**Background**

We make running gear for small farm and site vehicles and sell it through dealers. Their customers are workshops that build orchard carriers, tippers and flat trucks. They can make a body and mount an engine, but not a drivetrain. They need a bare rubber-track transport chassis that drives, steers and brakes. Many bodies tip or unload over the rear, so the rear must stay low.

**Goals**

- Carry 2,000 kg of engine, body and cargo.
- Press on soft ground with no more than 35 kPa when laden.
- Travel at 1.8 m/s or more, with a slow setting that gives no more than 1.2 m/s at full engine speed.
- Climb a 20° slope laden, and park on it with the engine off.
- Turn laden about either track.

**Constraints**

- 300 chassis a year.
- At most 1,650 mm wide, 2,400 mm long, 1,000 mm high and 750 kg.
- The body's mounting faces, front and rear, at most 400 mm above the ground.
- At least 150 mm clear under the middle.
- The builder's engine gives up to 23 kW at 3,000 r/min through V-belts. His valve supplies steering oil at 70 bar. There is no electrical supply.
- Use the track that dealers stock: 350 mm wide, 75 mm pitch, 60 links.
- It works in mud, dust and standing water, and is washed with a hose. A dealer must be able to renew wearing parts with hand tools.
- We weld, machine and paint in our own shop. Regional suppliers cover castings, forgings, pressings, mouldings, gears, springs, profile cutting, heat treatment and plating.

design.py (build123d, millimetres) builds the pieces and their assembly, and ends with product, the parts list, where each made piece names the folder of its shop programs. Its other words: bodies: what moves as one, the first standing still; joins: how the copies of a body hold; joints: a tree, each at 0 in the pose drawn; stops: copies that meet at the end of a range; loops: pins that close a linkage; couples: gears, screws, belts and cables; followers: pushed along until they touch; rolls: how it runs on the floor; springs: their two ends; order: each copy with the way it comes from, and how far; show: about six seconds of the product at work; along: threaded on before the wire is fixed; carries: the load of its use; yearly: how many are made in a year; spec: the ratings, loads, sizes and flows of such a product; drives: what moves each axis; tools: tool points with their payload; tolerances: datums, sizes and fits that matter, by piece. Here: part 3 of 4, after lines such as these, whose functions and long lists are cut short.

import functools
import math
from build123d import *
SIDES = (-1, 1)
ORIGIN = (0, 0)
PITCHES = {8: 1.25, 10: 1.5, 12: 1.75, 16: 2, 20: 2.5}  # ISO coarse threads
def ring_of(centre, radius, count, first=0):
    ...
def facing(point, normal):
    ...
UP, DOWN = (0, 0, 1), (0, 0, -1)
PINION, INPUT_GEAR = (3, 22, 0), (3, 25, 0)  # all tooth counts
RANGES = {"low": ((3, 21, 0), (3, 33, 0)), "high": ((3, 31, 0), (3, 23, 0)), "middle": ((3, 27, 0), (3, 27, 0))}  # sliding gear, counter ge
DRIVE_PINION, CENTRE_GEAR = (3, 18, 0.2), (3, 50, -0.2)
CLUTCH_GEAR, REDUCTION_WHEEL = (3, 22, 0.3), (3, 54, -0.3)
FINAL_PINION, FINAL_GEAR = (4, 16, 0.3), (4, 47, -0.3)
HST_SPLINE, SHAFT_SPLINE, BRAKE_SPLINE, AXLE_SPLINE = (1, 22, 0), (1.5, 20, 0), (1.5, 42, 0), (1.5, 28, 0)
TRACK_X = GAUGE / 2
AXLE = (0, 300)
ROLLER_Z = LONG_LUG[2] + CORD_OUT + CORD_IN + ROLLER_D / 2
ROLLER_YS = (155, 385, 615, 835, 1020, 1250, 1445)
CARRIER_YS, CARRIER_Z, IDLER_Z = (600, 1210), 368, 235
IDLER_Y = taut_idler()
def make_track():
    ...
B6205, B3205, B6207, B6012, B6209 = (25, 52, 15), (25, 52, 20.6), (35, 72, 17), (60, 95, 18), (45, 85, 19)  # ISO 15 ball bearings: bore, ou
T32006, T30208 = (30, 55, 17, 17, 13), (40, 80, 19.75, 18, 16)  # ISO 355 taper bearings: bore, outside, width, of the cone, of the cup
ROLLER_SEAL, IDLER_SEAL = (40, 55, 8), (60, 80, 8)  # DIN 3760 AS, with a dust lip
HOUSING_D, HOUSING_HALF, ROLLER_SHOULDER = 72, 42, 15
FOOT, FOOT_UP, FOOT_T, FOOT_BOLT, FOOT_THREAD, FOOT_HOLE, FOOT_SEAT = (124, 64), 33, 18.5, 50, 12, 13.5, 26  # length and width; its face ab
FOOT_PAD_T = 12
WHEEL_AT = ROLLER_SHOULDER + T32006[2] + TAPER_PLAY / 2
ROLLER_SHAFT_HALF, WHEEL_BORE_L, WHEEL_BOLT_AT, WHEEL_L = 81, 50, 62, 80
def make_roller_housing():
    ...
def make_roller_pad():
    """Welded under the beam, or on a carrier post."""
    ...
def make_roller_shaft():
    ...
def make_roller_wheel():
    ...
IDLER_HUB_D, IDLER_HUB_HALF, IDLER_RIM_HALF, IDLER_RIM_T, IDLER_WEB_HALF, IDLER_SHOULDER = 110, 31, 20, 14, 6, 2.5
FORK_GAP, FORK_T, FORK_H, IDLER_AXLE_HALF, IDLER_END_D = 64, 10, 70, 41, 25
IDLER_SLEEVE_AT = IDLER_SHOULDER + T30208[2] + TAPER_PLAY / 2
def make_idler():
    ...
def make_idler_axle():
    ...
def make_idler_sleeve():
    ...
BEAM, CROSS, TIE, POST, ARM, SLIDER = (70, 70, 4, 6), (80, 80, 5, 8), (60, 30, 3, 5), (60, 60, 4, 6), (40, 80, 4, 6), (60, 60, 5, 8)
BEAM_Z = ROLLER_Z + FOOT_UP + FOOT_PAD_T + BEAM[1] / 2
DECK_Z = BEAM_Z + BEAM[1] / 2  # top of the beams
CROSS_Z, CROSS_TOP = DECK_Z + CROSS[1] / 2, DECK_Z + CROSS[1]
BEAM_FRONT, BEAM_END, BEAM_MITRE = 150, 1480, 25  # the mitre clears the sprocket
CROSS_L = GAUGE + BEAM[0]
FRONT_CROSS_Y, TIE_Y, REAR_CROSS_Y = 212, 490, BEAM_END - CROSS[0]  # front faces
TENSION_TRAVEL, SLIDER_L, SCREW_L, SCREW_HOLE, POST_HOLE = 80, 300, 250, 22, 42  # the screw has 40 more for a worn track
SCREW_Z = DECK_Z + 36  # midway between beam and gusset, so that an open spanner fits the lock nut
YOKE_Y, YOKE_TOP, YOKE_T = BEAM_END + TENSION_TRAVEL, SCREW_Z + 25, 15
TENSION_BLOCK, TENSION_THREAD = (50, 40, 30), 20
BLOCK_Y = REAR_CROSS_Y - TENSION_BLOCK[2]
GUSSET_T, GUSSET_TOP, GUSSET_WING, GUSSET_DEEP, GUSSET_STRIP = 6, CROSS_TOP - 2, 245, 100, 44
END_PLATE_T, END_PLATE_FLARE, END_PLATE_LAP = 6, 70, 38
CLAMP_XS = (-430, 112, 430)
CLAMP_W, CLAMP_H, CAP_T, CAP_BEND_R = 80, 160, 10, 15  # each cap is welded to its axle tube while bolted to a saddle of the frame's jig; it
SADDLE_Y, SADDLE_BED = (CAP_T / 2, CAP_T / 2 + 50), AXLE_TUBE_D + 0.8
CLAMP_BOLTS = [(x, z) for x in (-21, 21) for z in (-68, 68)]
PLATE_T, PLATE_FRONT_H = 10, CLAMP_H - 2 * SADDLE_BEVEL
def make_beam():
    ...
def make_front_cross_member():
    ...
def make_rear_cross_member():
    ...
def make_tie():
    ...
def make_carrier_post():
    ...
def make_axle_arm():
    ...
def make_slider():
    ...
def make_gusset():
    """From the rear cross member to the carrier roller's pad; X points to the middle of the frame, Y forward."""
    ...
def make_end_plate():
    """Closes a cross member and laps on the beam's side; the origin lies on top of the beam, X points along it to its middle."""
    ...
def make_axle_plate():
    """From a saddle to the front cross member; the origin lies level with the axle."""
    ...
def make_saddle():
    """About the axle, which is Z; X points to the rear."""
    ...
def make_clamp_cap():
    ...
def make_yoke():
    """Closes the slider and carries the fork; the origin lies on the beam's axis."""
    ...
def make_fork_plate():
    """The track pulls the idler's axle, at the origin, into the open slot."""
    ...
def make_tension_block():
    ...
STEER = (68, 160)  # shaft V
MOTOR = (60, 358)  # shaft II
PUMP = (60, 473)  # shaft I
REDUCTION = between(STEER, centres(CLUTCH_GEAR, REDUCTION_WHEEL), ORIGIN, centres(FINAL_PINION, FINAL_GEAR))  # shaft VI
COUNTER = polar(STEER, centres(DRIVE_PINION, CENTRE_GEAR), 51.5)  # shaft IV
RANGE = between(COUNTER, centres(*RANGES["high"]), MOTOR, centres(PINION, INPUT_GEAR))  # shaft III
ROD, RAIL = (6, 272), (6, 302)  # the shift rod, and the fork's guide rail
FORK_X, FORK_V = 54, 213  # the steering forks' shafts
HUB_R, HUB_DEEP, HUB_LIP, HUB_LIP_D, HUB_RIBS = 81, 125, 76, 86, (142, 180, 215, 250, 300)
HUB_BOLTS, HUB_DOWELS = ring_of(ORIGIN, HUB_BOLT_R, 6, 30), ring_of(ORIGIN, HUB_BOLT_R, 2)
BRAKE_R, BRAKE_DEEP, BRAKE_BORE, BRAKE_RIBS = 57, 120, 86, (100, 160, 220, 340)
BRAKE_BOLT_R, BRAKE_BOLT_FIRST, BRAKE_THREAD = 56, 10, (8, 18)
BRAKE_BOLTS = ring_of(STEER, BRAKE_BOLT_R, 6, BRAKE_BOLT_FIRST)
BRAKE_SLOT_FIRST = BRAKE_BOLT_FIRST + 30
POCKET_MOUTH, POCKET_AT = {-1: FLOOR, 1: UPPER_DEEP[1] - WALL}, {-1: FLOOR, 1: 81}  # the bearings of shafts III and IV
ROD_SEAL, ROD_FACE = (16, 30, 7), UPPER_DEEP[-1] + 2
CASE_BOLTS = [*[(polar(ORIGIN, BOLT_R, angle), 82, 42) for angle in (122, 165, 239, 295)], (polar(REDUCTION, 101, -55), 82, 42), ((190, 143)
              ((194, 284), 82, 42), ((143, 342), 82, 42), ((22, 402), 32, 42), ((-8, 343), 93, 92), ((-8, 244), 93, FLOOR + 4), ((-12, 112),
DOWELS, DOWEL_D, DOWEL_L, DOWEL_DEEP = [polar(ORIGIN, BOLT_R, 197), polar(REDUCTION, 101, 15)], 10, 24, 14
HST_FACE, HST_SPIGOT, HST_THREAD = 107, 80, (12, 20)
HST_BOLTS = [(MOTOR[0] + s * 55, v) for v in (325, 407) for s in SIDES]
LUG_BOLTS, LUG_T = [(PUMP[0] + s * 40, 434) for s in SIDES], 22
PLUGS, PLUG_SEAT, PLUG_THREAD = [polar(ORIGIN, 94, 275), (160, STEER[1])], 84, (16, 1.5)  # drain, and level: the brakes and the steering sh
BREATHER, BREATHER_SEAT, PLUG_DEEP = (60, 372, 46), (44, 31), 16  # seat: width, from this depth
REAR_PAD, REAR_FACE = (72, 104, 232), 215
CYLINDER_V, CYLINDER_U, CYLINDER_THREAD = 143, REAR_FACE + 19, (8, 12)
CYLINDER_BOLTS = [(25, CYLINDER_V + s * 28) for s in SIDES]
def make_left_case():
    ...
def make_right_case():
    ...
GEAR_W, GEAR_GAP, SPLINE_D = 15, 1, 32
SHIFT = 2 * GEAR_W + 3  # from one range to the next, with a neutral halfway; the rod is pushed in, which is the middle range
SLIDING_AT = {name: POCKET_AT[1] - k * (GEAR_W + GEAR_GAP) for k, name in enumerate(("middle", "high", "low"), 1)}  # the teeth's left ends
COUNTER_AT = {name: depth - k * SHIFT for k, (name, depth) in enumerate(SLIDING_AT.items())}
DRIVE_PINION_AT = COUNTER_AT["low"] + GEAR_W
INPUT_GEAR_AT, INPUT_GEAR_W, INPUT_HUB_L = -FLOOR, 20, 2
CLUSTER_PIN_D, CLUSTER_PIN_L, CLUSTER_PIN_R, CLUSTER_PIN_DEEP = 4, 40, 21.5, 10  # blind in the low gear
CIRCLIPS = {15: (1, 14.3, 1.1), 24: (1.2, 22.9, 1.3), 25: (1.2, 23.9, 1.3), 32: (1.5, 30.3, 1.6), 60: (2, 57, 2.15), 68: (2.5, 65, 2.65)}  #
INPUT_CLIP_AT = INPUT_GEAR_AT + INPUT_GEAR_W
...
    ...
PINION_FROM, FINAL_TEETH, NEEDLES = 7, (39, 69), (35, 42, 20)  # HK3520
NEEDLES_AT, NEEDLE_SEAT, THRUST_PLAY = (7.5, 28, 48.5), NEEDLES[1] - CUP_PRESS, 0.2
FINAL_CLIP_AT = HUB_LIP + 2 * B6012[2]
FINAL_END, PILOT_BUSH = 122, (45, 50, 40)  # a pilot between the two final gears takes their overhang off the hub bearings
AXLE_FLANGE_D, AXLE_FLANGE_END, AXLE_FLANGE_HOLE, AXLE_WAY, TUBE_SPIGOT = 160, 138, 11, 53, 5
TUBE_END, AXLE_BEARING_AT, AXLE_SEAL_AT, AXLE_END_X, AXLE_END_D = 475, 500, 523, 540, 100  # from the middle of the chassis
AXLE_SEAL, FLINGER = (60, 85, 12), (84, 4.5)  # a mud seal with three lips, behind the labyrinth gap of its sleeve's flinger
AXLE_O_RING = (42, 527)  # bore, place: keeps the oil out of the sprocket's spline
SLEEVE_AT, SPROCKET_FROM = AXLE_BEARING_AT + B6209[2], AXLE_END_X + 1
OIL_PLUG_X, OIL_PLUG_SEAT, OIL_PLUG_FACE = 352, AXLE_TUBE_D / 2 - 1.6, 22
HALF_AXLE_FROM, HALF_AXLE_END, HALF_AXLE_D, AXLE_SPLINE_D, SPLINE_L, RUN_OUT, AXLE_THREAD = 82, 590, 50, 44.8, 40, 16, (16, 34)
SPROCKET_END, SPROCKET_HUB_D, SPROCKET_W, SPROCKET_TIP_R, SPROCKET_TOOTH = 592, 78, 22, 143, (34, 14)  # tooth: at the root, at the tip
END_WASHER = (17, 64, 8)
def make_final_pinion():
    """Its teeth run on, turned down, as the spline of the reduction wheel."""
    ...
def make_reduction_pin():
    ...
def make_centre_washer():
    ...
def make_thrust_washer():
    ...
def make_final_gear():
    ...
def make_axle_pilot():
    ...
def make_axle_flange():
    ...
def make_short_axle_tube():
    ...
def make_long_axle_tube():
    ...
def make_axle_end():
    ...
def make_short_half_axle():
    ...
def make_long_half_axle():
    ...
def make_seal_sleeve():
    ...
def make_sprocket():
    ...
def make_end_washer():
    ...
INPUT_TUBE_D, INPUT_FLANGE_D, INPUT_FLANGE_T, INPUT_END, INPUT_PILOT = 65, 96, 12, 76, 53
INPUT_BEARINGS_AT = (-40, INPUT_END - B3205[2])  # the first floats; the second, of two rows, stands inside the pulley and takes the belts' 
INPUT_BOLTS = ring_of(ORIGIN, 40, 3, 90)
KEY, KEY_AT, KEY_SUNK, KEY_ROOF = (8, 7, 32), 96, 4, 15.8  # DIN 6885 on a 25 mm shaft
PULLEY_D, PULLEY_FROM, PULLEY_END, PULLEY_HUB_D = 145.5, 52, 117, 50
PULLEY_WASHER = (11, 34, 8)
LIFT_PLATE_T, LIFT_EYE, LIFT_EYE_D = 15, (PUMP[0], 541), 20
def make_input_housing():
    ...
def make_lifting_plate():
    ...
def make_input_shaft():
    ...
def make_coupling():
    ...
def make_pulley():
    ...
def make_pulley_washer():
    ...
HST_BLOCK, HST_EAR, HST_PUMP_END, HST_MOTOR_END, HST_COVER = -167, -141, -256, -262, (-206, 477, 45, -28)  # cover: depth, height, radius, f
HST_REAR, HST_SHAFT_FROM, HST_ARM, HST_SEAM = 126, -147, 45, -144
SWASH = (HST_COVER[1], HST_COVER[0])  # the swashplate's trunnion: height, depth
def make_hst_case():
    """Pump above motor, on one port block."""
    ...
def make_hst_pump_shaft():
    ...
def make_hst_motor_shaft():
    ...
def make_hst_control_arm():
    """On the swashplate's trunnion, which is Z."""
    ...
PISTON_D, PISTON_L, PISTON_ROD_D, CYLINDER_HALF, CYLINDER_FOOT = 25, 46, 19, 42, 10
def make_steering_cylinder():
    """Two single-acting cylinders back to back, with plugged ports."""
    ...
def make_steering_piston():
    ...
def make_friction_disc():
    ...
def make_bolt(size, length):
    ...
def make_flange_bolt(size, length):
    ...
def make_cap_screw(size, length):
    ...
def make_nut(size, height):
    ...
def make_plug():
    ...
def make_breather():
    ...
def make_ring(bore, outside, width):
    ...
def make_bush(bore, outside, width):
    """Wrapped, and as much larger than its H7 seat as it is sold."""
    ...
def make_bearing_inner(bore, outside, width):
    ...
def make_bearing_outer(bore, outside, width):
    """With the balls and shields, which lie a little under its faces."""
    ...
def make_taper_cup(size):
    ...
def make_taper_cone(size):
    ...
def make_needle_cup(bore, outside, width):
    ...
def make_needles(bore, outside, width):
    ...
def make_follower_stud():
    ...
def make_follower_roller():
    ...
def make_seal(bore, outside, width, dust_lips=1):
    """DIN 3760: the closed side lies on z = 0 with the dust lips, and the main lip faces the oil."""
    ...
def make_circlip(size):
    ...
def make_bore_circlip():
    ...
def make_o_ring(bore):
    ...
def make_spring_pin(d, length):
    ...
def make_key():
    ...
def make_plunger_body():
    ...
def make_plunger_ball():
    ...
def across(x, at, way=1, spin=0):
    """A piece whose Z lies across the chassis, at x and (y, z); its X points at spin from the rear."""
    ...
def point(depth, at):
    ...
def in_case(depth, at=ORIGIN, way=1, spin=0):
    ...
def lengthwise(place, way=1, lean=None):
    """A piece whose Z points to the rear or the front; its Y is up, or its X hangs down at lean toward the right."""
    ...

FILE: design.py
ROLLERS = [(s * TRACK_X, at) for s in SIDES for at in [*[(y, ROLLER_Z) for y in ROLLER_YS], *[(y, CARRIER_Z) for y in CARRIER_YS]]]
IDLERS = [(s * TRACK_X, (IDLER_Y, IDLER_Z)) for s in SIDES]
ROLLER_PLACES = [across(x, at, 1, 180 * (at[1] > BEAM_Z)) for x, at in ROLLERS]
GEARBOX_BEARINGS = [in_case(s * POCKET_AT[s], at, s) for at in (RANGE, COUNTER) for s in SIDES]
PLUG_RING = (16.2, 20, 1.5)
PLUG_PLACES = [*[in_case(PLUG_SEAT, at) for at in PLUGS], *[Pos(s * OIL_PLUG_X, AXLE[0], AXLE[1] + OIL_PLUG_SEAT) for s in SIDES]]
BALL_AT = RAIL[1] + SLIDING_D / 2 + PLUNGER_BALL / 2 - 1.25  # sunk in the notch


def both_ends(wheels, offset, way=1):
    """On each side of each wheel, left first, pointing outward (or inward)."""
    return [across(x + s * offset, at, s * way) for x, at in wheels for s in SIDES]


def paired(depth, at, spin=0, way=1):
    """In the left and the right half of the case, pointing outward (or inward)."""
    return [in_case(s * depth, at, s * way, spin) for s in SIDES]


if __name__ == "__main__":
    track, beam, post, gusset, axle_plate, saddle, cap = make_track(), make_beam(), make_carrier_post(), make_gusset(), make_axle_plate(), make_saddle(), make_clamp_cap()
    housing, roller_shaft, wheel, roller_seal, roller_pad, end_plate = make_roller_housing(), make_roller_shaft(), make_roller_wheel(), make_seal(*ROLLER_SEAL), make_roller_pad(), make_end_plate()
    roller_cone, roller_cup, idler_cone, idler_cup, idler_seal = make_taper_cone(T32006), make_taper_cup(T32006), make_taper_cone(T30208), make_taper_cup(T30208), make_seal(*IDLER_SEAL)
    inner, outer, wheel_bolt = make_bearing_inner(*B6205), make_bearing_outer(*B6205), make_flange_bolt(12, 30)
    slider, yoke, fork_plate, block, idler, idler_axle, sleeve = make_slider(), make_yoke(), make_fork_plate(), make_tension_block(), make_idler(), make_idler_axle(), make_idler_sleeve()
    clutch, hub, disc, plate, clutch_cup, clutch_needles = make_clutch_gear(), make_pressure_hub(), make_friction_disc(), make_brake_plate(), make_needle_cup(*CLUTCH_NEEDLES), make_needles(*CLUTCH_NEEDLES)
    steer_inner, steer_outer, stud, follower, stud_nut = make_bearing_inner(*B6207), make_bearing_outer(*B6207), make_follower_stud(), make_follower_roller(), make_nut(FOLLOWER_STUD[0], 5)
    spring, spring_washer, cover, fork, fork_shaft, lever = make_clutch_spring(), make_spring_washer(), make_brake_cover(), make_steering_fork(), make_fork_shaft(), make_steering_lever()
    piston, pinion, reduction_wheel, thrust_washer, final_gear = make_steering_piston(), make_final_pinion(), make_reduction_wheel(), make_thrust_washer(), make_final_gear()
    flange, axle_end, sprocket, end_washer, cup, needles = make_axle_flange(), make_axle_end(), make_sprocket(), make_end_washer(), make_needle_cup(*NEEDLES), make_needles(*NEEDLES)
    hub_inner, hub_outer, axle_inner, axle_outer = make_bearing_inner(*B6012), make_bearing_outer(*B6012), make_bearing_inner(*B6209), make_bearing_outer(*B6209)
    bolt = {size: make_bolt(*size) for size in ((8, 20), (8, 25), (10, 30), (10, 50), (10, 100), (10, 110), (12, 30), (12, 50), (16, 40), (20, SCREW_L))}
    clip = {size: make_circlip(size) for size in CIRCLIPS}
    dowel, fork_washer, plug_ring, idler_washer = make_ring(0, DOWEL_D, DOWEL_L), make_ring(*FORK_WASHER), make_ring(*PLUG_RING), make_ring(13, 37, 3)
    front_ring, rear_ring, axle_ring = (make_o_ring(bore) for bore, _ in (*FORK_O_RINGS, AXLE_O_RING))
    pilot_bush, seal_sleeve = make_bush(*PILOT_BUSH), make_seal_sleeve()
    lock_nut, plug, cluster_pin, axle_seal, bore_clip, cap_screw = make_nut(20, 18), make_plug(), make_spring_pin(CLUSTER_PIN_D, CLUSTER_PIN_L), make_seal(*AXLE_SEAL, 2), make_bore_circlip(), make_cap_screw(8, 25)

    def on_fork(s, u, lean=0):
        return lengthwise(point(s * FORK_X, (u, FORK_V)), 1, s * lean)

    fork_eyes = [on_fork(s, STEER[0], -FORK_TILT) * facing((FORK_ARM, 0, end * FORK_ARCH[0]), (0, 0, -end)) for end in SIDES for s in SIDES]
    tails = {s: lengthwise(point(s * TAIL_X, (LEVER_AT + LEVER_T, TAIL_V))) for s in SIDES}

    assembly = Compound(children=[
        *[lengthwise((s * TRACK_X, BEAM_FRONT, BEAM_Z)) * beam for s in SIDES],  # Beam
        across(0, (FRONT_CROSS_Y + CROSS[0] / 2, CROSS_Z)) * make_front_cross_member(),  # Front cross member-1
        across(0, (REAR_CROSS_Y + CROSS[0] / 2, CROSS_Z)) * make_rear_cross_member(),  # Rear cross member-1
        across(0, (TIE_Y + TIE[0] / 2, DECK_Z + TIE[1] / 2)) * make_tie(),  # Tie-1
        *[Pos(s * TRACK_X, y, DECK_Z) * post for s in SIDES for y in CARRIER_YS],  # Carrier post
        *[Location(Plane((s * TRACK_X, REAR_CROSS_Y, GUSSET_TOP - GUSSET_T * (s > 0)), x_dir=(-s, 0, 0), z_dir=(0, 0, s))) * gusset for s in SIDES],  # Gusset
        *[across(s * (CROSS_L + END_PLATE_T) / 2 - way * END_PLATE_T / 2, (y + CROSS[0] / 2, DECK_Z), way, 90 - 90 * way) * end_plate for y, way in ((FRONT_CROSS_Y, 1), (REAR_CROSS_Y, -1)) for s in SIDES],  # End plate
        *[across(x + s * (CLAMP_W / 2 - PLATE_T) - PLATE_T / 2, (SADDLE_Y[1], AXLE[1])) * axle_plate for x in CLAMP_XS[::2] for s in SIDES],  # Axle plate
        lengthwise((CLAMP_XS[1] - (CLAMP_W - ARM[0]) / 2 + 2, SADDLE_Y[1], CROSS_Z)) * make_axle_arm(),  # Axle arm-1
        *[across(x, AXLE) * saddle for x in CLAMP_XS],  # Saddle
        *[across(x, AXLE) * cap for x in CLAMP_XS],  # Clamp cap
        *[lengthwise((x + along, -CAP_T / 2, AXLE[1] + up), -1) * bolt[12, 30] for x in CLAMP_XS for along, up in CLAMP_BOLTS],  # Clamp bolt
        *[place * Pos(0, FOOT_UP + FOOT_PAD_T / 2) * roller_pad for place in ROLLER_PLACES],  # Roller pad
        *[place * housing for place in ROLLER_PLACES],  # Roller housing
        *[place * facing((s * FOOT_BOLT, FOOT_UP - FOOT_T, 0), (0, -1, 0)) * bolt[12, 30] for place in ROLLER_PLACES for s in SIDES],  # Foot bolt
        *[across(x, at) * roller_shaft for x, at in ROLLERS],  # Roller shaft
        *[place * roller_cone for place in both_ends(ROLLERS, ROLLER_SHOULDER)],  # Roller bearing inner
        *[place * roller_cup for place in both_ends(ROLLERS, ROLLER_SHOULDER)],  # Roller bearing outer
        *[place * roller_seal for place in both_ends(ROLLERS, HOUSING_HALF - 0.5, -1)],  # Roller seal
        *[place * wheel for place in both_ends(ROLLERS, WHEEL_AT)],  # Roller wheel
        *[place * wheel_bolt for place in both_ends(ROLLERS, WHEEL_AT + WHEEL_BOLT_AT)],  # Wheel bolt
        *[lengthwise((s * TRACK_X, YOKE_Y - SLIDER_L, BEAM_Z)) * slider for s in SIDES],  # Slider
        *[lengthwise((s * TRACK_X, YOKE_Y, BEAM_Z)) * yoke for s in SIDES],  # Yoke
        *[across(x + s * (FORK_GAP + FORK_T) / 2 - FORK_T / 2, at) * fork_plate for x, at in IDLERS for s in SIDES],  # Fork plate
        *[lengthwise((s * TRACK_X, BLOCK_Y, SCREW_Z)) * block for s in SIDES],  # Tension block
        *[lengthwise((s * TRACK_X, YOKE_Y - SCREW_L, SCREW_Z), -1) * bolt[20, SCREW_L] for s in SIDES],  # Tension screw

        *[lengthwise((s * TRACK_X, BLOCK_Y, SCREW_Z), -1) * lock_nut for s in SIDES],  # Lock nut
        *[across(x, at) * idler for x, at in IDLERS],  # Idler
        *[across(x, at) * idler_axle for x, at in IDLERS],  # Idler axle
        *[place * idler_cone for place in both_ends(IDLERS, IDLER_SHOULDER)],  # Idler bearing inner
        *[place * idler_cup for place in both_ends(IDLERS, IDLER_SHOULDER)],  # Idler bearing outer
        *[place * idler_seal for place in both_ends(IDLERS, IDLER_HUB_HALF, -1)],  # Idler seal
        *[place * sleeve for place in both_ends(IDLERS, IDLER_SLEEVE_AT)],  # Idler sleeve
        *[place * idler_washer for place in both_ends(IDLERS, FORK_GAP / 2 + FORK_T)],  # Idler washer
        *[place * make_flange_bolt(12, 25) for place in both_ends(IDLERS, FORK_GAP / 2 + FORK_T + 3)],  # Idler bolt
        *[across(s * TRACK_X, ORIGIN) * track for s in SIDES],  # Track
        in_case(0) * make_left_case(),  # Left case-1
        in_case(0) * make_right_case(),  # Right case-1
        *[in_case(-DOWEL_DEEP, at) * dowel for at in DOWELS],  # Dowel
        *[in_case(seat, at) * bolt[10, 100] for at, seat, _ in CASE_BOLTS if seat == 82],  # Case bolt
        *[in_case(seat, at) * bolt[10, 110] for at, seat, _ in CASE_BOLTS if seat == 93],  # Long case bolt
        *[in_case(seat, at) * bolt[10, 50] for at, seat, _ in CASE_BOLTS if seat == 32],  # Short case bolt
        *[place * plug_ring for place in PLUG_PLACES],  # Plug ring
        *[place * Pos(0, 0, PLUG_RING[2]) * plug for place in PLUG_PLACES],  # Oil plug
        Pos(point(BREATHER[2], BREATHER[:2])) * make_breather(),  # Breather-1
        *[place * inner for place in GEARBOX_BEARINGS],  # Gearbox bearing inner
        *[place * outer for place in GEARBOX_BEARINGS],  # Gearbox bearing outer
        in_case(0, RANGE, 1, SPIN["high"]) * make_range_shaft(),  # Range shaft-1
        in_case(INPUT_GEAR_AT + INPUT_HUB_L, RANGE, 1, SPIN["high"]) * make_input_gear(),  # Input gear-1
        in_case(INPUT_CLIP_AT, RANGE) * clip[32],  # Input gear circlip-1
        in_case(SLIDING_AT["low"], RANGE, 1, SPIN["low"]) * make_low_sliding_gear(),  # Low sliding gear-1
        in_case(SLIDING_AT["high"], RANGE, 1, SPIN["high"]) * make_high_sliding_gear(),  # High sliding gear-1
        in_case(SLIDING_AT["middle"], RANGE, 1, SPIN["middle"]) * make_middle_sliding_gear(),  # Middle sliding gear-1
        *[in_case(SLIDING_AT["middle"] + GEAR_W - CLUSTER_PIN_L / 2, at) * cluster_pin for at in ring_of(RANGE, CLUSTER_PIN_R, 3, SPIN["high"])],  # Cluster pin
        in_case(RANGE_FORK_AT) * make_range_fork(),  # Range fork-1
        in_case(0, RAIL) * make_shift_rail(),  # Shift rail-1
        in_case(0, ROD) * make_shift_rod(),  # Shift rod-1
        lengthwise(point(RANGE_FORK_AT, ROD)) * make_spring_pin(ROD_PIN_D, 24),  # Rod pin-1
        in_case(-ROD_FACE, ROD) * make_seal(*ROD_SEAL),  # Rod seal-1
        Pos(point(RANGE_FORK_AT, (RAIL[0], PLUNGER_AT))) * make_plunger_body(),  # Detent body-1
        Pos(point(RANGE_FORK_AT, (RAIL[0], BALL_AT))) * make_plunger_ball(),  # Detent ball-1
        in_case(0, COUNTER, 1, SPIN["counter"]) * make_countershaft(),  # Countershaft-1
        in_case(COUNTER_AT["low"], COUNTER, 1, SPIN["counter"]) * make_low_counter_gear(),  # Low counter gear-1
        in_case(DRIVE_PINION_AT, COUNTER, 1, SPIN["counter"]) * make_drive_pinion(),  # Drive pinion-1
        in_case(COUNTER_AT["high"], COUNTER, 1, SPIN["counter"]) * make_high_counter_gear(),  # High counter gear-1
        in_case(COUNTER_AT["middle"], COUNTER, 1, SPIN["counter"]) * make_middle_counter_gear(),  # Middle counter gear-1
        *[in_case(face, COUNTER, way) * clip[32] for face, way in COUNTER_CLIPS],  # Counter circlip
        in_case(0, COUNTER) * make_end_spacer(),  # End spacer-1
        *[place * steer_inner for place in paired(STEER_BEARING_AT, STEER)],  # Steering bearing inner
        *[place * steer_outer for place in paired(STEER_BEARING_AT, STEER)],  # Steering bearing outer
        in_case(0, STEER) * make_steering_shaft(),  # Steering shaft-1
        in_case(0, STEER, 1, SPIN["steer"] + DOG_LEAD) * make_centre_gear(),  # Centre gear-1
        *[place * clutch for place in paired(0, STEER, SPIN["steer"])],  # Clutch gear
        *[place * clutch_cup for depth in CLUTCH_NEEDLES_AT for place in paired(depth, STEER)],  # Clutch needle cup
        *[place * clutch_needles for depth in CLUTCH_NEEDLES_AT for place in paired(depth, STEER)],  # Clutch needles
        *[place * hub for place in paired(0, STEER)],  # Pressure hub
        *[place * disc for depth in DISCS_AT for place in paired(depth, STEER, SPIN["steer"])],  # Friction disc
        *[place * plate for depth in PLATES_AT for place in paired(depth, STEER, BRAKE_SLOT_FIRST)],  # Brake plate
        *[place * spring for place in paired(SPRING_SEAT, STEER)],  # Clutch spring
        *[place * spring_washer for place in paired(SPRING_END, STEER)],  # Spring washer
        *[place * cover for place in paired(0, STEER, BRAKE_BOLT_FIRST)],  # Brake cover
        *[place * bolt[8, 25] for at in BRAKE_BOLTS for place in paired(BRAKE_DEEP + COVER_FLANGE_T, at)],  # Cover bolt
        *[on_fork(s, STEER[0], -FORK_TILT) * fork for s in SIDES],  # Steering fork
        *[place * stud for place in fork_eyes],  # Follower stud
        *[place * follower for place in fork_eyes],  # Follower roller
        *[place * facing((0, 0, -FORK_EYE[1]), DOWN) * stud_nut for place in fork_eyes],  # Follower nut
        *[on_fork(s, 0, -FORK_TILT) * fork_shaft for s in SIDES],  # Fork shaft
        *[lengthwise(point(s * FORK_X, (CYLINDER_U - s * LEVER_T / 2, FORK_V)), s, s * LEVER_SPLAY) * lever for s in SIDES],  # Steering lever
        *[on_fork(s, FORK_O_RINGS[0][1]) * front_ring for s in SIDES],  # Front O-ring
        *[on_fork(s, FORK_O_RINGS[1][1]) * rear_ring for s in SIDES],  # Rear O-ring
        *[on_fork(s, FORK_CLIP_AT) * fork_washer for s in SIDES],  # Fork washer
        *[on_fork(s, FORK_CLIP_AT - CIRCLIPS[15][0]) * clip[15] for s in SIDES],  # Fork circlip
        tails[-1] * make_parking_eye(),  # Parking eye-1
        tails[1] * make_parking_nut(),  # Parking nut-1
        *[tails[s] * Pos(0, 0, TRUNNION_CLIP_AT - CIRCLIPS[15][0]) * clip[15] for s in SIDES],  # Trunnion circlip
        in_case(0, PARKING) * make_parking_screw(),  # Parking screw-1
        lengthwise(point(TOMMY_AT, (PARKING[0] - TOMMY_BAR[1] / 2, TAIL_V))) * make_ring(0, *TOMMY_BAR),  # Tommy bar-1
        lengthwise(point(STOP_PIN_AT, PARKING)) * make_spring_pin(*STOP_PIN),  # Stop pin-1
        in_case(0) * make_steering_cylinder(),  # Steering cylinder-1
        *[place * piston for place in paired(PISTON_AT - PISTON_L, (CYLINDER_U, CYLINDER_V))],  # Steering piston
        *[lengthwise(point(s * x, (REAR_FACE + CYLINDER_FOOT, v))) * bolt[8, 20] for x, v in CYLINDER_BOLTS for s in SIDES],  # Cylinder bolt
        in_case(0, REDUCTION) * make_reduction_pin(),  # Reduction pin-1
        in_case(0, REDUCTION) * make_centre_washer(),  # Centre washer-1
        *[place * thrust_washer for place in paired(0, REDUCTION)],  # Thrust washer
        *[place * pinion for place in paired(0, REDUCTION, SPIN["reduction"])],  # Final pinion
        *[place * reduction_wheel for place in paired(WHEEL_SEAT[0], REDUCTION, SPIN["reduction"])],  # Reduction wheel
        *[place * clip[WHEEL_SEAT_D] for place in paired(WHEEL_SEAT[0] - CIRCLIPS[WHEEL_SEAT_D][0], REDUCTION)],  # Wheel circlip
        *[place * cup for depth in NEEDLES_AT for place in paired(depth, REDUCTION)],  # Needle cup
        *[place * needles for depth in NEEDLES_AT for place in paired(depth, REDUCTION)],  # Needles
        *[place * final_gear for place in paired(0, ORIGIN, SPIN["axle"])],  # Final gear
        *[place * pilot_bush for place in paired(FINAL_TEETH[0], ORIGIN)],  # Pilot bush
        in_case(0) * make_axle_pilot(),  # Axle pilot-1
        *[place * hub_inner for k in range(2) for place in paired(HUB_LIP + k * B6012[2], ORIGIN)],  # Hub bearing inner
        *[place * hub_outer for k in range(2) for place in paired(HUB_LIP + k * B6012[2], ORIGIN)],  # Hub bearing outer
        *[place * clip[60] for place in paired(FINAL_CLIP_AT, ORIGIN)],  # Hub circlip
        *[place * flange for place in paired(0, ORIGIN)],  # Axle flange
        *[place * dowel for at in HUB_DOWELS for place in paired(HUB_DEEP - DOWEL_DEEP, at)],  # Flange dowel
        *[place * bolt[10, 30] for at in HUB_BOLTS for place in paired(AXLE_FLANGE_END, at)],  # Flange bolt
        across(-TUBE_END, AXLE, 1, 90) * make_short_axle_tube(),  # Short axle tube-1
        across(TUBE_END, AXLE, -1, 90) * make_long_axle_tube(),  # Long axle tube-1
        *[across(0, AXLE, s) * axle_end for s in SIDES],  # Axle end
        across(-HALF_AXLE_END, AXLE, 1, SPIN["axle"]) * make_short_half_axle(),  # Short half-axle-1
        across(HALF_AXLE_END, AXLE, -1, SPIN["axle"]) * make_long_half_axle(),  # Long half-axle-1
        *[across(s * AXLE_BEARING_AT, AXLE, s) * axle_inner for s in SIDES],  # Axle bearing inner
        *[across(s * AXLE_BEARING_AT, AXLE, s) * axle_outer for s in SIDES],  # Axle bearing outer
        *[across(s * SLEEVE_AT, AXLE, s) * bore_clip for s in SIDES],  # Axle circlip
        *[across(s * (AXLE_SEAL_AT + AXLE_SEAL[2]), AXLE, -s) * axle_seal for s in SIDES],  # Axle seal
        *[across(s * AXLE_O_RING[1], AXLE) * axle_ring for s in SIDES],  # Axle O-ring
        *[across(s * SLEEVE_AT, AXLE, s) * seal_sleeve for s in SIDES],  # Seal sleeve
        *[across(s * TRACK_X, AXLE, s, SPIN["axle"]) * sprocket for s in SIDES],  # Sprocket
        *[across(s * SPROCKET_END, AXLE, s) * end_washer for s in SIDES],  # End washer
        *[across(s * (SPROCKET_END + END_WASHER[2]), AXLE, s) * bolt[16, 40] for s in SIDES],  # Sprocket bolt
        in_case(0) * make_hst_case(),  # HST case-1
        in_case(0, PUMP) * make_hst_pump_shaft(),  # HST pump shaft-1
        in_case(0, MOTOR, 1, SPIN["motor"]) * make_hst_motor_shaft(),  # HST motor shaft-1
        lengthwise(point(SWASH[1], (0, SWASH[0])), 1, 180) * make_hst_control_arm(),  # HST control arm-1
        in_case(INPUT_GEAR_AT, MOTOR, 1, SPIN["motor"]) * make_motor_pinion(),  # Motor pinion-1
        in_case(INPUT_CLIP_AT, MOTOR) * clip[24],  # Pinion circlip-1
        *[in_case(HST_EAR, at, -1) * bolt[12, 50] for at in HST_BOLTS],  # HST bolt
        in_case(0, PUMP) * make_input_housing(),  # Input housing-1
        in_case(0) * make_lifting_plate(),  # Lifting plate-1
        *[in_case(LIFT_PLATE_T, at) * bolt[10, 30] for at in LUG_BOLTS],  # Plate bolt
        *[in_case(INPUT_FLANGE_T - HST_FACE, (PUMP[0] + a, PUMP[1] + b)) * cap_screw for a, b in INPUT_BOLTS],  # Input screw
        in_case(0, PUMP) * make_input_shaft(),  # Input shaft-1
        in_case(0, PUMP) * make_coupling(),  # Coupling-1
        in_case(INPUT_BEARINGS_AT[0], PUMP) * inner,  # Input bearing inner-1
        in_case(INPUT_BEARINGS_AT[0], PUMP) * outer,  # Input bearing outer-1
        in_case(INPUT_BEARINGS_AT[1], PUMP) * make_bearing_inner(*B3205),  # Pulley bearing inner-1
        in_case(INPUT_BEARINGS_AT[1], PUMP) * make_bearing_outer(*B3205),  # Pulley bearing outer-1
        in_case(INPUT_BEARINGS_AT[0] - CIRCLIPS[25][0], PUMP) * clip[25],  # Input circlip-1
        lengthwise(point(KEY_AT, (PUMP[0] + 25 / 2 - KEY_SUNK, PUMP[1]))) * make_key(),  # Pulley key-1
        in_case(0, PUMP) * make_pulley(),  # Pulley-1
        in_case(PULLEY_END, PUMP) * make_pulley_washer(),  # Pulley washer-1
        in_case(PULLEY_END + PULLEY_WASHER[2], PUMP) * make_bolt(10, 25),  # Pulley bolt-1
    ])


# ---------------------------------------------------------------- the product
X, Y = (1, 0, 0), (0, 1, 0)
BLACK, GREY, BARE = "#1c1d21 paint", "#aab0b8 paint", "bright steel"
S235, S355, CASE_STEEL, ALLOY, IRON = "mild steel S235", "structural steel S355", "case-hardening steel 16MnCr5", "alloy steel 42CrMo4", "cast iron"
WEAR_STEEL = "wear steel 450 HB"
MADE = {
    (S235, BLACK): ["Tie", "Carrier post", "Gusset", "Tension block"],
    (S235, GREY): ["Axle arm", "Saddle"],
    (WEAR_STEEL, "zinc steel"): ["End washer", "Pulley washer"],
    (S355, BLACK): ["Beam", "Front cross member", "Rear cross member", "End plate", "Axle plate", "Slider", "Yoke", "Fork plate", "Roller pad"],
    (S355, GREY): ["Clamp cap", "Axle flange", "Short axle tube", "Long axle tube", "Axle end", "Steering lever"],
    (ALLOY, GREY): ["Fork shaft"],
    (S355, "#5b524e paint"): ["Input housing", "Lifting plate"],
    (S355, BARE): ["End spacer"],
    ("steel C45", BLACK): ["Roller wheel"],
    ("steel C45", BARE): ["Idler sleeve", "Pressure hub", "Shift rail"],
    ("steel C45", "blackened steel"): ["Shift rod"],
    ("steel C45", "zinc steel"): ["Parking screw", "Parking nut", "Parking eye"],
    ("stainless steel 420", BARE): ["Seal sleeve"],
    (ALLOY, BARE): ["Roller shaft", "Idler axle", "Short half-axle", "Long half-axle", "Input shaft", "Coupling", "Steering fork", "Range fork"],
    (CASE_STEEL, BARE): ["Motor pinion", "Input gear", "Low sliding gear", "High sliding gear", "Middle sliding gear", "Low counter gear", "High counter gear", "Middle counter gear", "Drive pinion",
                         "Centre gear", "Clutch gear", "Reduction wheel", "Final pinion", "Final gear", "Range shaft", "Countershaft", "Steering shaft", "Reduction pin", "Axle pilot"],
    (IRON, GREY): ["Left case", "Right case", "Brake cover"],
    (IRON, "#77777a paint"): ["Pulley"],
    ("ductile iron", BLACK): ["Idler", "Roller housing"],
    (ALLOY, BLACK): ["Sprocket"],
    ("phosphor bronze", "bronze"): ["Centre washer", "Thrust washer", "Spring washer"],
    ("spring steel", BARE): ["Brake plate", "Clutch spring"]}
PIECES = {name: {"folder": name.lower().replace(" ", "_").replace("-", "_"), "material": material, "finish": finish} for (material, finish), names in MADE.items() for name in names}


def unit(name, material, finish, grams, *threads):
    return {"bought": name, "material": material, "finish": finish, "grams": grams, **({"threads": list(threads)} if threads else {})}


def male(d, pitch, start, end):
    return {"male": True, "d": d, "pitch": pitch, "from": [0, 0, start], "to": [0, 0, end]}


def female(d, start, end):
    return {"male": False, "d": d, "pitch": PITCHES[d], "from": start, "to": end}


def circlip(size, grams):
    return {**unit(f"shaft circlip DIN 471 {size} x {CIRCLIPS[size][0]}", "spring steel", "blackened spring steel", grams), "flexible": True}


def seal(size, grams):
    return unit("rotary shaft seal {} x {} x {}, type AS, nbr".format(*size), "rubber", "black rubber", grams)


PIECES["Tension block"]["threads"] = [female(TENSION_THREAD, (0, 0, 0), (0, 0, TENSION_BLOCK[2]))]
PIECES["Roller pad"]["threads"] = [female(FOOT_THREAD, *[(s * FOOT_BOLT, face * FOOT_PAD_T / 2, 0) for face in SIDES]) for s in SIDES]
PIECES["Parking nut"]["threads"] = [female(PARKING_THREAD, *[(s * TRUNNION_FLATS / 2, 0, TRUNNION_HEAD[1] / 2) for s in SIDES])]
PIECES["Parking screw"]["threads"] = [male(PARKING_THREAD, PITCHES[PARKING_THREAD], PARKING_END - PARKING_THREAD_L, PARKING_END)]

HST = "hydrostatic transmission, variable piston pump and 37 mL/r hydraulic motor, 210 bar, 350 bar peak, 3000 r/min"
CYLINDER = "double hydraulic steering cylinder 25 x 20, single-acting, 70 bar"
PLUNGER = "sprung ball plunger M10 x 19, heavy spring 57 to 104 N, with locking patch"
CAM_FOLLOWER = "cam follower KRV22, full-complement needle roller 22 x 12 on a stud M10x1"
BOUGHT = {  # every bolt goes in with medium thread locker, which also seals those that open into the oil
    "Track": unit("rubber track belt 350 x 75 x 60, steel cord and forged cores", "rubber", "#2f2e32 rubber", 85000),
    "HST case": unit(HST, IRON, "#26262b paint", 24500, *[female(8, *[(PUMP[0] + a, PUMP[1] + b, -HST_FACE - deep) for deep in (0, 16)]) for a, b in INPUT_BOLTS]),
    "HST pump shaft": unit(HST, ALLOY, BARE, 300), "HST motor shaft": unit(HST, ALLOY, BARE, 470), "HST control arm": unit(HST, "steel C45", "zinc steel", 200),
    "Steering cylinder": unit(CYLINDER, IRON, GREY, 650), "Steering piston": unit(CYLINDER, "steel C45", "chrome", 180),
    **{f"{use} bearing {ring}": {"bought": "BEARING 6205"} for use in ("Gearbox", "Input") for ring in ("inner", "outer")},  # open in the gearbox, 2RS at the input
    **{f"{use} bearing {ring}": unit(name, "bearing steel 100Cr6", BARE, grams)
       for use, name, masses in (("Hub", "ball bearing 6012, 60 x 95 x 18", (147, 273)), ("Axle", "ball bearing 6209, 45 x 85 x 19", (144, 266)), ("Steering", "ball bearing 6207 C3, 35 x 72 x 17", (100, 190)),
                                 ("Pulley", "double-row angular contact ball bearing 3205-2RS, 25 x 52 x 20.6", (60, 115)),
                                 ("Roller", "tapered roller bearing ISO 355 32006, 30 x 55 x 17", (114, 56)), ("Idler", "tapered roller bearing ISO 355 30208, 40 x 80 x 19.75", (281, 139)))
       for ring, grams in zip(("inner", "outer"), masses)},
    **{piece: unit(f"needle bearing {name}", material, BARE, grams)
       for name, pieces, masses in (("HK3520", ("Needle cup", "Needles"), (24, 20)), ("HK4020", ("Clutch needle cup", "Clutch needles"), (28, 23)))
       for piece, material, grams in zip(pieces, ("case-hardened sheet steel", "bearing steel 100Cr6"), masses)},
    "Follower stud": unit(CAM_FOLLOWER, "bearing steel 100Cr6", BARE, 26, male(*FOLLOWER_STUD[:2], -11, -FOLLOWER_STUD[2])), "Follower roller": unit(CAM_FOLLOWER, "bearing steel 100Cr6", BARE, 20),
    "Follower nut": {"bought": "ISO4035 M10x1"},
    "Pilot bush": unit("wrapped composite bush {} x {} x {}".format(*PILOT_BUSH), "mild steel strip with sintered bronze and PTFE lining", "tin-plated steel", 110),
    "Friction disc": unit(f"wet brake friction disc {DISC_D} x {FRICTION_T}, paper lining on a steel core, {BRAKE_SPLINE[1]} teeth", "lined steel", "#6b5a3a plastic", 24),
    "Roller seal": seal(ROLLER_SEAL, 18), "Idler seal": seal(IDLER_SEAL, 38), "Rod seal": seal(ROD_SEAL, 8),
    "Axle seal": unit("three-lip mud seal for farm axles, rotary shaft seal {} x {} x {}, nbr".format(*AXLE_SEAL), "rubber", "black rubber", 70),
    "Front O-ring": {"bought": "ORING 12x2"}, "Rear O-ring": {"bought": "ORING 19x2"}, "Axle O-ring": {"bought": "ORING 42x2"},
    "Input gear circlip": circlip(32, 3.5), "Counter circlip": circlip(32, 3.5), "Fork circlip": circlip(15, 0.7), "Trunnion circlip": circlip(15, 0.7),
    "Wheel circlip": circlip(WHEEL_SEAT_D, 22), "Hub circlip": circlip(60, 13), "Pinion circlip": circlip(24, 1.8), "Input circlip": circlip(25, 1.9),
    "Axle circlip": {**unit("bore circlip DIN 472 85 x 3", "spring steel", "blackened spring steel", 35), "flexible": True},
    **{name: unit(f"spring pin ISO 8752 {size}", "spring steel", "oiled spring steel", grams) for name, size, grams in (("Cluster pin", "4 x 40", 2.4), ("Rod pin", "5 x 24", 2.2), ("Stop pin", "3 x 18", 0.6))},
    "Tommy bar": {"bought": "ISO2338 {}x{}".format(*TOMMY_BAR), "finish": "zinc steel"},
    "Detent body": unit(PLUNGER, "mild steel", "blackened steel", 9, male(PLUNGER_D, PITCHES[PLUNGER_D], PLUNGER_L, 0)), "Detent ball": unit(PLUNGER, "hardened steel", "hardened steel", 0.9),
    "Pulley key": unit("parallel key DIN6885 A 8 x 7 x 32, steel C45", "steel C45", BARE, 13),
    "Oil plug": unit("screw plug DIN910 M16x1.5, steel, hexagon head 17", S235, GREY, 37, male(*PLUG_THREAD, -2.25, -12)),
    "Plug ring": unit("sealing ring DIN 7603 A 16 x 20 x 1.5, copper", "copper", "copper", 1.4),
    "Breather": unit("gearbox breather plug M16x1.5", "PA6", "#a3202c plastic", 9, male(*PLUG_THREAD, -1, -10)),
    "Fork washer": unit("support washer DIN 988 15 x 28 x 2", S235, GREY, 7),
    "Idler washer": unit("large washer ISO 7093 M12, 13 x 37 x 3", S235, "zinc steel", 22),
    **{name: unit(f"hex flange bolt M12 x {length}, class 8.8, with locking patch, DIN 6921", "steel, class 8.8", BLACK, 26 + 0.8 * length, male(12, 1.75, -3.5, -length)) for name, length in (("Wheel bolt", 30), ("Idler bolt", 25))},
    **{name: {"bought": f"ISO4017 {size}", "finish": GREY} for name, size in (("Clamp bolt", "M12x30"), ("Case bolt", "M10x100"), ("Long case bolt", "M10x110"), ("Short case bolt", "M10x50"),
                                                                             ("Cover bolt", "M8x25"), ("Cylinder bolt", "M8x20"), ("Flange bolt", "M10x30"))},
    "Tension screw": {"bought": f"ISO4017 M20x{SCREW_L}"}, "Lock nut": {"bought": "ISO4032 M20"}, "Sprocket bolt": {"bought": "ISO4017 M16x40"}, "HST bolt": {"bought": "ISO4017 M12x50", "finish": "#b9a45c paint"},
    "Plate bolt": {"bought": "ISO4017 M10x30"}, "Pulley bolt": {"bought": "ISO4017 M10x25"}, "Input screw": {"bought": "ISO4762 M8x25", "finish": "zinc steel"}, "Foot bolt": {"bought": "ISO4017 M12x30", "finish": BLACK},
    **{name: {"bought": f"ISO2338 {DOWEL_D}x{DOWEL_L}"} for name in ("Dowel", "Flange dowel")}}


def copies(piece, *numbers):
    return [f"{piece}-{n}" for n in numbers]


def ones(*pieces, n=1):
    return [f"{piece}-{n}" for piece in pieces]


def of_side(piece, n, count):
    """The copies on side n (1 left, 2 right) of a piece that stands in count pairs."""
    return copies(piece, *range(n, 2 * count + 1, 2))


def hinge(name, at, axis=X, on="frame", **more):
    return {"name": name, "type": "hinge", "on": on, "moves": name, "at": at, "axis": axis, **more}


def slide(name, at, axis, span, on="frame", **more):
    return {"name": name, "type": "slide", "on": on, "moves": name, "at": at, "axis": axis, "range": span, **more}


def mesh(follows, drive, wheel, wheel_teeth, pinion, pinion_teeth):
    return {"follows": follows, "drive": drive, "ratio": -pinion_teeth[1] / wheel_teeth[1], "between": [wheel, pinion]}


def steered(left, right):
    """The two pistons' strokes, with the parking brake off."""
    return {"left piston": left, "right piston": right, "parking screw": 0}


def put(names, way=None, travel=0):
    return {"put": [names] if isinstance(names, str) else names, **({"from": way, "travel": travel} if way else {})}


def round_a_corner(names, *moves):
    return {"put": names, "path": moves}


def in_turn(names, way, travel):
    return [put(name, way, travel) for name in names]


def bearing(use, *numbers):
    return [f"{use} bearing {ring}-{n}" for n in numbers for ring in ("inner", "outer")]


ROLLER_NUMBERS = range(1, len(ROLLERS) + 1)
PER_SIDE = len(ROLLERS) // 2
SLIDING_GEARS = ones("Low sliding gear", "High sliding gear", "Middle sliding gear")
HALF_AXLE, AXLE_TUBE = {1: "Short half-axle-1", 2: "Long half-axle-1"}, {1: "Short axle tube-1", 2: "Long axle tube-1"}
CAPS = {1: copies("Clamp cap", 1), 2: copies("Clamp cap", 2, 3)}
NUMBERED = [(1, -1, "left"), (2, 1, "right")]

bodies = {
    "frame": ["Beam-1"],
    "pulley": ones("Pulley", "Pulley key", "Pulley washer", "Pulley bolt", "Input shaft", "Input circlip", "Coupling", "HST pump shaft", "Input bearing inner", "Pulley bearing inner"),
    "swashplate": ones("HST control arm"),
    "motor": ones("HST motor shaft", "Motor pinion", "Pinion circlip"),
    "range shaft": [*ones("Range shaft", "Input gear", "Input gear circlip"), *copies("Gearbox bearing inner", 1, 2)],
    "sliding gears": [*SLIDING_GEARS, *copies("Cluster pin", 1, 2, 3)],
    "range": ones("Range fork", "Shift rod", "Rod pin", "Detent body"),
    "detent": ones("Detent ball"),
    "countershaft": [*ones("Countershaft", "Low counter gear", "Drive pinion", "High counter gear", "Middle counter gear", "End spacer"), *copies("Counter circlip", 1, 2), *copies("Gearbox bearing inner", 3, 4)],
    "steering shaft": [*ones("Steering shaft", "Centre gear"), *[name for piece in ("Spring washer", "Clutch spring", "Steering bearing inner") for name in copies(piece, 1, 2)]],
    "parking eye": ["Parking eye-1", "Trunnion circlip-1"],
    "parking nut": ["Parking nut-1", "Trunnion circlip-2"],
    "parking screw": ones("Parking screw", "Tommy bar", "Stop pin"),
    **{f"roller {n}": [f"Roller shaft-{n}", *[name for piece in ("Roller bearing inner", "Roller wheel", "Wheel bolt") for name in copies(piece, 2 * n - 1, 2 * n)]] for n in ROLLER_NUMBERS}}
joints = [
    hinge("pulley", point(0, PUMP)),
    hinge("swashplate", point(SWASH[1], (HST_REAR, SWASH[0])), Y, range=[-18, 18], holds_by="hand"),
    hinge("motor", point(-HST_FACE, MOTOR)),
    hinge("range shaft", point(0, RANGE)),
    slide("range", point(RANGE_FORK_AT, RAIL), X, [-2 * SHIFT, 0], holds_by=["Detent ball-1", "Shift rail-1"]),
    slide("sliding gears", point(RANGE_FORK_AT, RANGE), X, [-2 * SHIFT, 0], "range shaft"),
    slide("detent", point(RANGE_FORK_AT, (RAIL[0], BALL_AT)), UP, [0, PLUNGER_STROKE], "range"),
    hinge("countershaft", point(0, COUNTER)),
    hinge("steering shaft", point(0, STEER)),
    hinge("parking nut", point(TAIL_X, PARKING), Y, "right fork"),
    {"name": "parking screw", "type": "screw", "on": "parking nut", "moves": "parking screw", "at": point(TAIL_X, PARKING), "axis": X, "pitch": PITCHES[PARKING_THREAD],
     "range": [0, 360 * PARKING_DRAW / PITCHES[PARKING_THREAD]], "after": {"left piston": BRAKE_STROKE, "right piston": BRAKE_STROKE}},
    {"name": "parking eye", "type": "turn-slide", "on": "parking screw", "moves": "parking eye", "at": point(-TAIL_X, PARKING), "axis": X, "range": {"slide": [-PARKING_PLAY, 2 * TAIL_X - TRUNNION_FLATS]}},
    *[hinge(f"roller {n}", (x, *at)) for n, (x, at) in zip(ROLLER_NUMBERS, ROLLERS)]]

couples = [
    mesh("range shaft", "motor", "Input gear-1", INPUT_GEAR, "Motor pinion-1", PINION),
    mesh("countershaft", "range shaft", "Middle counter gear-1", RANGES["middle"][1], "Middle sliding gear-1", RANGES["middle"][0]),  # the range that is in; low and high mesh likewise
    mesh("steering shaft", "countershaft", "Centre gear-1", CENTRE_GEAR, "Drive pinion-1", DRIVE_PINION)]
loops = [{"between": ["range", "sliding gears"], "type": "slot", "at": point(RANGE_FORK_AT, RANGE), "axis": Y, "along": UP},  # no pin: the low gear's groove turns round the fork's prong
         {"between": ["left fork", "parking eye"], "at": point(-TAIL_X, (CYLINDER_U, TAIL_V)), "axis": Y}]
followers = [{"joint": "detent", "between": ["Detent ball-1", "Shift rail-1"], "toward": -1}]
stops = [{"joint": "range", "at": 0, "between": ["Range fork-1", "Shift rail-1"]}, {"joint": "range", "at": -2 * SHIFT, "between": ["Range fork-1", "Left case-1"]},
         {"joint": "parking screw", "at": 0, "between": ["Stop pin-1", "Parking nut-1"]}]
springs = []
drives = [{"joint": "motor", "by": ["HST case-1", "HST motor shaft-1"], "rated": 124, "peak": 206, "speed": 2600 * 6}]  # 37 mL/r at 210 and 350 bar
joins = [  # all welds are MAG fillets; the lifting plate is tacked on the built gearbox; the case's flanges and covers are closed with liquid sealant; beads are not drawn
    *[[member, f"Beam-{n}", "weld"] for member in ones("Front cross member", "Rear cross member", "Tie") for n in (1, 2)],
    ["Axle arm-1", "Front cross member-1", "weld"], ["Saddle-2", "Axle arm-1", "weld"], ["Lifting plate-1", "Input housing-1", "weld"],
    ["Centre gear-1", "Steering shaft-1", "press"], ["Rod pin-1", "Range fork-1", "press"], ["Rod seal-1", "Left case-1", "press"],
    *[[pin, gear, "press"] for pin in copies("Cluster pin", 1, 2, 3) for gear in SLIDING_GEARS],
    *[[dowel, "Left case-1", "press"] for dowel in copies("Dowel", 1, 2)],
    *[[name, f"Roller housing-{n}", "press"] for n in ROLLER_NUMBERS for piece in ("Roller seal", "Roller bearing outer") for name in copies(piece, 2 * n - 1, 2 * n)],
    ["Pulley bearing outer-1", "Input housing-1", "press"], ["Reduction pin-1", "Right case-1", "press"], ["Tommy bar-1", "Parking screw-1", "press"], ["Stop pin-1", "Parking screw-1", "press"]]

for n, s, side in NUMBERED:
    pair, out, first = (2 * n - 1, 2 * n), (s, 0, 0), (n - 1) * PER_SIDE
    bodies.update({
        f"{side} discs": of_side("Friction disc", n, FRICTION_DISCS)[1:],  # they turn with the clutch gear, which slides in their splines
        f"{side} clutch": [*ones("Clutch gear", "Pressure hub", "Friction disc", n=n), *of_side("Clutch needle cup", n, 2), *of_side("Clutch needles", n, 2)],
        f"{side} fork": [*ones("Steering fork", "Fork shaft", "Steering lever", "Front O-ring", "Rear O-ring", "Fork washer", "Fork circlip", n=n),
                         *[name for part in ("stud", "roller", "nut") for name in of_side(f"Follower {part}", n, 2)]],  # the rollers spin on their studs
        f"{side} piston": ones("Steering piston", n=n),
        f"{side} reduction": [*ones("Final pinion", "Reduction wheel", "Wheel circlip", n=n), *of_side("Needle cup", n, len(NEEDLES_AT))],
        f"{side} sprocket": [HALF_AXLE[n], *ones("Final gear", "Pilot bush", "Hub circlip", "Axle bearing inner", "Axle O-ring", "Seal sleeve", "Sprocket", "End washer", "Sprocket bolt", n=n), *of_side("Hub bearing inner", n, 2),
                             *(ones("Axle pilot") if s < 0 else [])],  # the pilot floats in both bushes
        f"{side} tension screw": ones("Tension screw", "Lock nut", n=n),  # the nut is slackened, and run back against the block after setting
        f"{side} idler fork": [*ones("Slider", "Yoke", "Idler axle", n=n), *[name for piece in ("Fork plate", "Idler bearing inner", "Idler sleeve", "Idler washer", "Idler bolt") for name in copies(piece, *pair)]],
        f"{side} idler": [f"Idler-{n}", *copies("Idler bearing outer", *pair), *copies("Idler seal", *pair)]})
    joints += [
        slide(f"{side} piston", point(s * PISTON_AT, (CYLINDER_U, CYLINDER_V)), out, [0, PISTON_STROKE], after={f"{NUMBERED[2 - n][2]} piston": 0, "parking screw": 0}),
        hinge(f"{side} fork", point(s * FORK_X, (STEER[0], FORK_V)), (0, -s, 0), range=[0, FORK_SWING]),
        hinge(f"{side} discs", point(s * PACK_START, STEER), after=steered(DOGS_OUT, DOGS_OUT)),
        slide(f"{side} clutch", point(s * GROOVE[0], STEER), out, [0, CLUTCH_TRAVEL + PACK_WEAR], f"{side} discs"),
        hinge(f"{side} reduction", point(s * WHEEL_SEAT[1], REDUCTION)),
        hinge(f"{side} sprocket", (s * TRACK_X, *AXLE)),
        {"name": f"{side} tension screw", "type": "screw", "on": "frame", "moves": f"{side} tension screw", "at": (s * TRACK_X, REAR_CROSS_Y, SCREW_Z), "axis": Y,
         "pitch": PITCHES[TENSION_THREAD], "range": [360 * (BLOCK_Y - YOKE_Y) / PITCHES[TENSION_THREAD], 0], "comes_out": True},  # at 0 a new track is taut
        slide(f"{side} idler fork", (s * TRACK_X, BEAM_END, BEAM_Z), Y, [-TENSION_TRAVEL, 0]),
        hinge(f"{side} idler", (s * TRACK_X, IDLER_Y, IDLER_Z), on=f"{side} idler fork")]
    couples += [
        mesh(f"{side} reduction", f"{side} discs", f"Reduction wheel-{n}", REDUCTION_WHEEL, f"Clutch gear-{n}", CLUTCH_GEAR),
        mesh(f"{side} sprocket", f"{side} reduction", f"Final gear-{n}", FINAL_GEAR, f"Final pinion-{n}", FINAL_PINION),
        {"follows": f"{side} idler", "drive": f"{side} sprocket", "between": [f"Idler-{n}", f"Sprocket-{n}"], "belt": f"Track-{n}"}]
    loops += [
        {"between": [f"{side} piston", f"{side} fork"], "type": "slot", "at": point(s * (PISTON_AT + LEVER_NOSE), (CYLINDER_U, LEVER_V)), "axis": Y, "along": UP},
        {"between": [f"{side} fork", f"{side} clutch"], "type": "slot", "at": point(s * sum(GROOVE) / 2, STEER), "axis": Y, "along": (s * (FORK_X - sum(GROOVE) / 2), 0, FORK_ARM)}]  # two followers in the clutch's groove
    followers += [{"joint": f"{side} idler fork", "between": [f"Yoke-{n}", f"Tension screw-{n}"], "toward": -1}]
    stops += [
        {"joint": f"{side} clutch", "at": 0, "between": [f"Clutch gear-{n}", "Centre gear-1"]},
        {"joint": f"{side} clutch", "at": CLUTCH_TRAVEL, "between": [f"Friction disc-{n}", f"Brake plate-{n}"]},
        {"joint": f"{side} idler fork", "at": -TENSION_TRAVEL, "between": [f"Yoke-{n}", f"Beam-{n}"]}]
    springs += [{"copy": f"Clutch spring-{n}", "from": [f"{side} clutch", point(s * SPRING_SEAT, STEER)], "to": ["steering shaft", point(s * SPRING_END, STEER)]}]
    drives += [{"joint": f"{side} piston", "by": ["Steering cylinder-1", f"Steering piston-{n}"], "rated": 3430, "peak": 3430, "speed": 50}]  # 25 mm at 70 bar
    joins += [
        *[[f"Carrier post-{k}", f"Beam-{n}", "weld"] for k in pair],
        *[[f"End plate-{k}", other, "weld"] for k, member in ((n, "Front"), (n + 2, "Rear")) for other in (f"{member} cross member-1", f"Beam-{n}")],
        *[[f"Roller pad-{first + k + 1}", f"Beam-{n}", "weld"] for k in range(len(ROLLER_YS))],
        *[[f"Roller pad-{first + len(ROLLER_YS) + j + 1}", f"Carrier post-{k}", "weld"] for j, k in enumerate(pair)],
        *[[f"Axle plate-{k}", other, "weld"] for k in pair for other in ("Front cross member-1", f"Saddle-{2 * n - 1}")],
        [f"Gusset-{n}", "Rear cross member-1", "weld"], [f"Gusset-{n}", f"Roller pad-{first + PER_SIDE}", "weld"], [f"Tension block-{n}", "Rear cross member-1", "weld"],
        *[[name, f"Yoke-{n}", "weld"] for name in (f"Slider-{n}", *copies("Fork plate", *pair))],
        *[[name, AXLE_TUBE[n], "weld"] for name in (f"Axle flange-{n}", f"Axle end-{n}", *CAPS[n])], [f"Steering lever-{n}", f"Fork shaft-{n}", "weld"],
        *[[name, f"Idler-{n}", "press"] for piece in ("Idler seal", "Idler bearing outer") for name in copies(piece, *pair)],
        *[[name, f"Clutch gear-{n}", "press"] for name in (f"Pressure hub-{n}", *of_side("Clutch needle cup", n, 2))],
        *[[name, f"Final pinion-{n}", "press"] for name in of_side("Needle cup", n, len(NEEDLES_AT))],
        *[[name, f"{side.title()} case-1", "press"] for name in of_side("Flange dowel", n, 2)], [f"Pilot bush-{n}", f"Final gear-{n}", "press"],
        [f"Axle seal-{n}", f"Axle end-{n}", "press"], [f"Friction disc-{n}", f"Pressure hub-{n}", "glue"]]

LEFT, RIGHT, FORE, AFT = (-1, 0, 0), X, (0, -1, 0), Y
OUT, IN = {1: LEFT, 2: RIGHT}, {1: RIGHT, 2: LEFT}
LOWER = [k for k in ROLLER_NUMBERS if (k - 1) % PER_SIDE < len(ROLLER_YS)]
UPPER = [k for k in ROLLER_NUMBERS if k not in LOWER]


def side_groups(n):
    """What is built aside for one side."""
    left, right = 2 * n - 1, 2 * n
    return [
        {"group": f"fork {n}", "steps": [put(f"Yoke-{n}"), put(f"Slider-{n}", FORE, 20), put(copies("Fork plate", left, right), AFT, 20)]},
        {"group": f"tensioner {n}", "steps": [put(f"Tension screw-{n}"), put(f"Lock nut-{n}", AFT, SCREW_L)]},
        {"group": f"idler {n}", "steps": [put(f"Idler-{n}"), put(bearing("Idler", left), LEFT, 30), put(f"Idler axle-{n}", RIGHT, 80), put(bearing("Idler", right), RIGHT, 40),
                                          *[put(f"{piece}-{k}", way, 30) for piece in ("Idler seal", "Idler sleeve") for k, way in ((left, LEFT), (right, RIGHT))]]},
        {"group": f"steering fork {n}", "steps": [put(f"Steering fork-{n}"), *[step for k, way, back in ((n, AFT, FORE), (n + 2, FORE, AFT)) for step in (
            round_a_corner(ones("Follower stud", "Follower roller", n=k), (0, 25 * way[1], 0), (0, 0, -30)), put(f"Follower nut-{k}", back, 15))]]},
        {"group": f"clutch {n}", "steps": [put(f"Clutch gear-{n}"), *[put(ones("Clutch needle cup", "Clutch needles", n=k), IN[n], 55) for k in (n + 2, n)],
                                           put(f"Pressure hub-{n}", OUT[n], 50), put(f"Friction disc-{n}", OUT[n], 30), put(f"@steering fork {n}", UP, 60)]},
        {"group": f"reduction {n}", "steps": [put(f"Final pinion-{n}"), *[put(ones("Needle cup", "Needles", n=k), way, 50) for k, way in ((n + 2, IN[n]), (n, IN[n]), (n + 4, OUT[n]))],
                                              put(f"Reduction wheel-{n}", IN[n], 35), put(f"Wheel circlip-{n}", IN[n], 10)]},
        {"group": f"final gear {n}", "steps": [put(f"Final gear-{n}"), put(f"Pilot bush-{n}", IN[n], 45)]},
        {"group": f"fork shaft {n}", "steps": [put(f"Fork shaft-{n}"), put(f"Steering lever-{n}", AFT, 20), put(ones("Front O-ring", "Rear O-ring", n=n), FORE, 260)]},
        {"group": f"axle housing {n}", "steps": [put(AXLE_TUBE[n]), put(f"Axle flange-{n}", IN[n], 10), put(f"Axle end-{n}", OUT[n], 10), put(CAPS[n], FORE, 50)]},
        {"group": f"brake cover {n}", "steps": [put(f"Brake cover-{n}"), put(bearing("Steering", n), IN[n], 40)]}]


def roller_group(k):
    left, right = 2 * k - 1, 2 * k
    return {"group": f"roller {k}", "steps": [put(f"Roller housing-{k}"), put(bearing("Roller", left), LEFT, 30), put(f"Roller shaft-{k}", RIGHT, 130), put(bearing("Roller", right), RIGHT, 70),
                                              *[put(f"{piece}-{end}", way, 55) for piece in ("Roller seal", "Roller wheel", "Wheel bolt") for end, way in ((left, LEFT), (right, RIGHT))]]}


def clutch_steps(n):
    """The clutch goes into its open half, where the fork is held in view while its shaft is pushed through."""
    return [put(f"@clutch {n}", IN[n], 200), put(f"@fork shaft {n}", AFT, 260), put(f"Fork washer-{n}", FORE, 10), put(f"Fork circlip-{n}", FORE, 10)]


def side_closing(n):
    """Brake and axle of one side, once the case is shut."""
    pack = [name for k in range(FRICTION_DISCS) for name in (f"Friction disc-{2 * k + n}", f"Brake plate-{2 * k + n}")][1:]
    return [*in_turn([*pack, f"Clutch spring-{n}", f"Spring washer-{n}", f"@brake cover {n}"], OUT[n], 75), put(of_side("Cover bolt", n, len(BRAKE_BOLTS)), OUT[n], 30),
            put(bearing("Hub", n), OUT[n], 55), put(bearing("Hub", n + 2), OUT[n], 40), put(f"Hub circlip-{n}", OUT[n], 20),
            put(of_side("Flange dowel", n, 2), OUT[n], 20), put(f"@axle housing {n}", OUT[n], 20),
            *[round_a_corner([f"Flange bolt-{2 * k + n}" for k in bolts], (35 * OUT[n][0], 0, 0), (0, way, 0)) for bolts, way in (((0, 5), 250), ((1, 2, 3, 4), -200))], put(HALF_AXLE[n], OUT[n], 620),
            put(bearing("Axle", n), OUT[n], 95), *in_turn(ones("Axle circlip", "Axle seal", "Axle O-ring", "Seal sleeve", "Sprocket", "End washer", "Sprocket bolt", n=n), OUT[n], 80)]
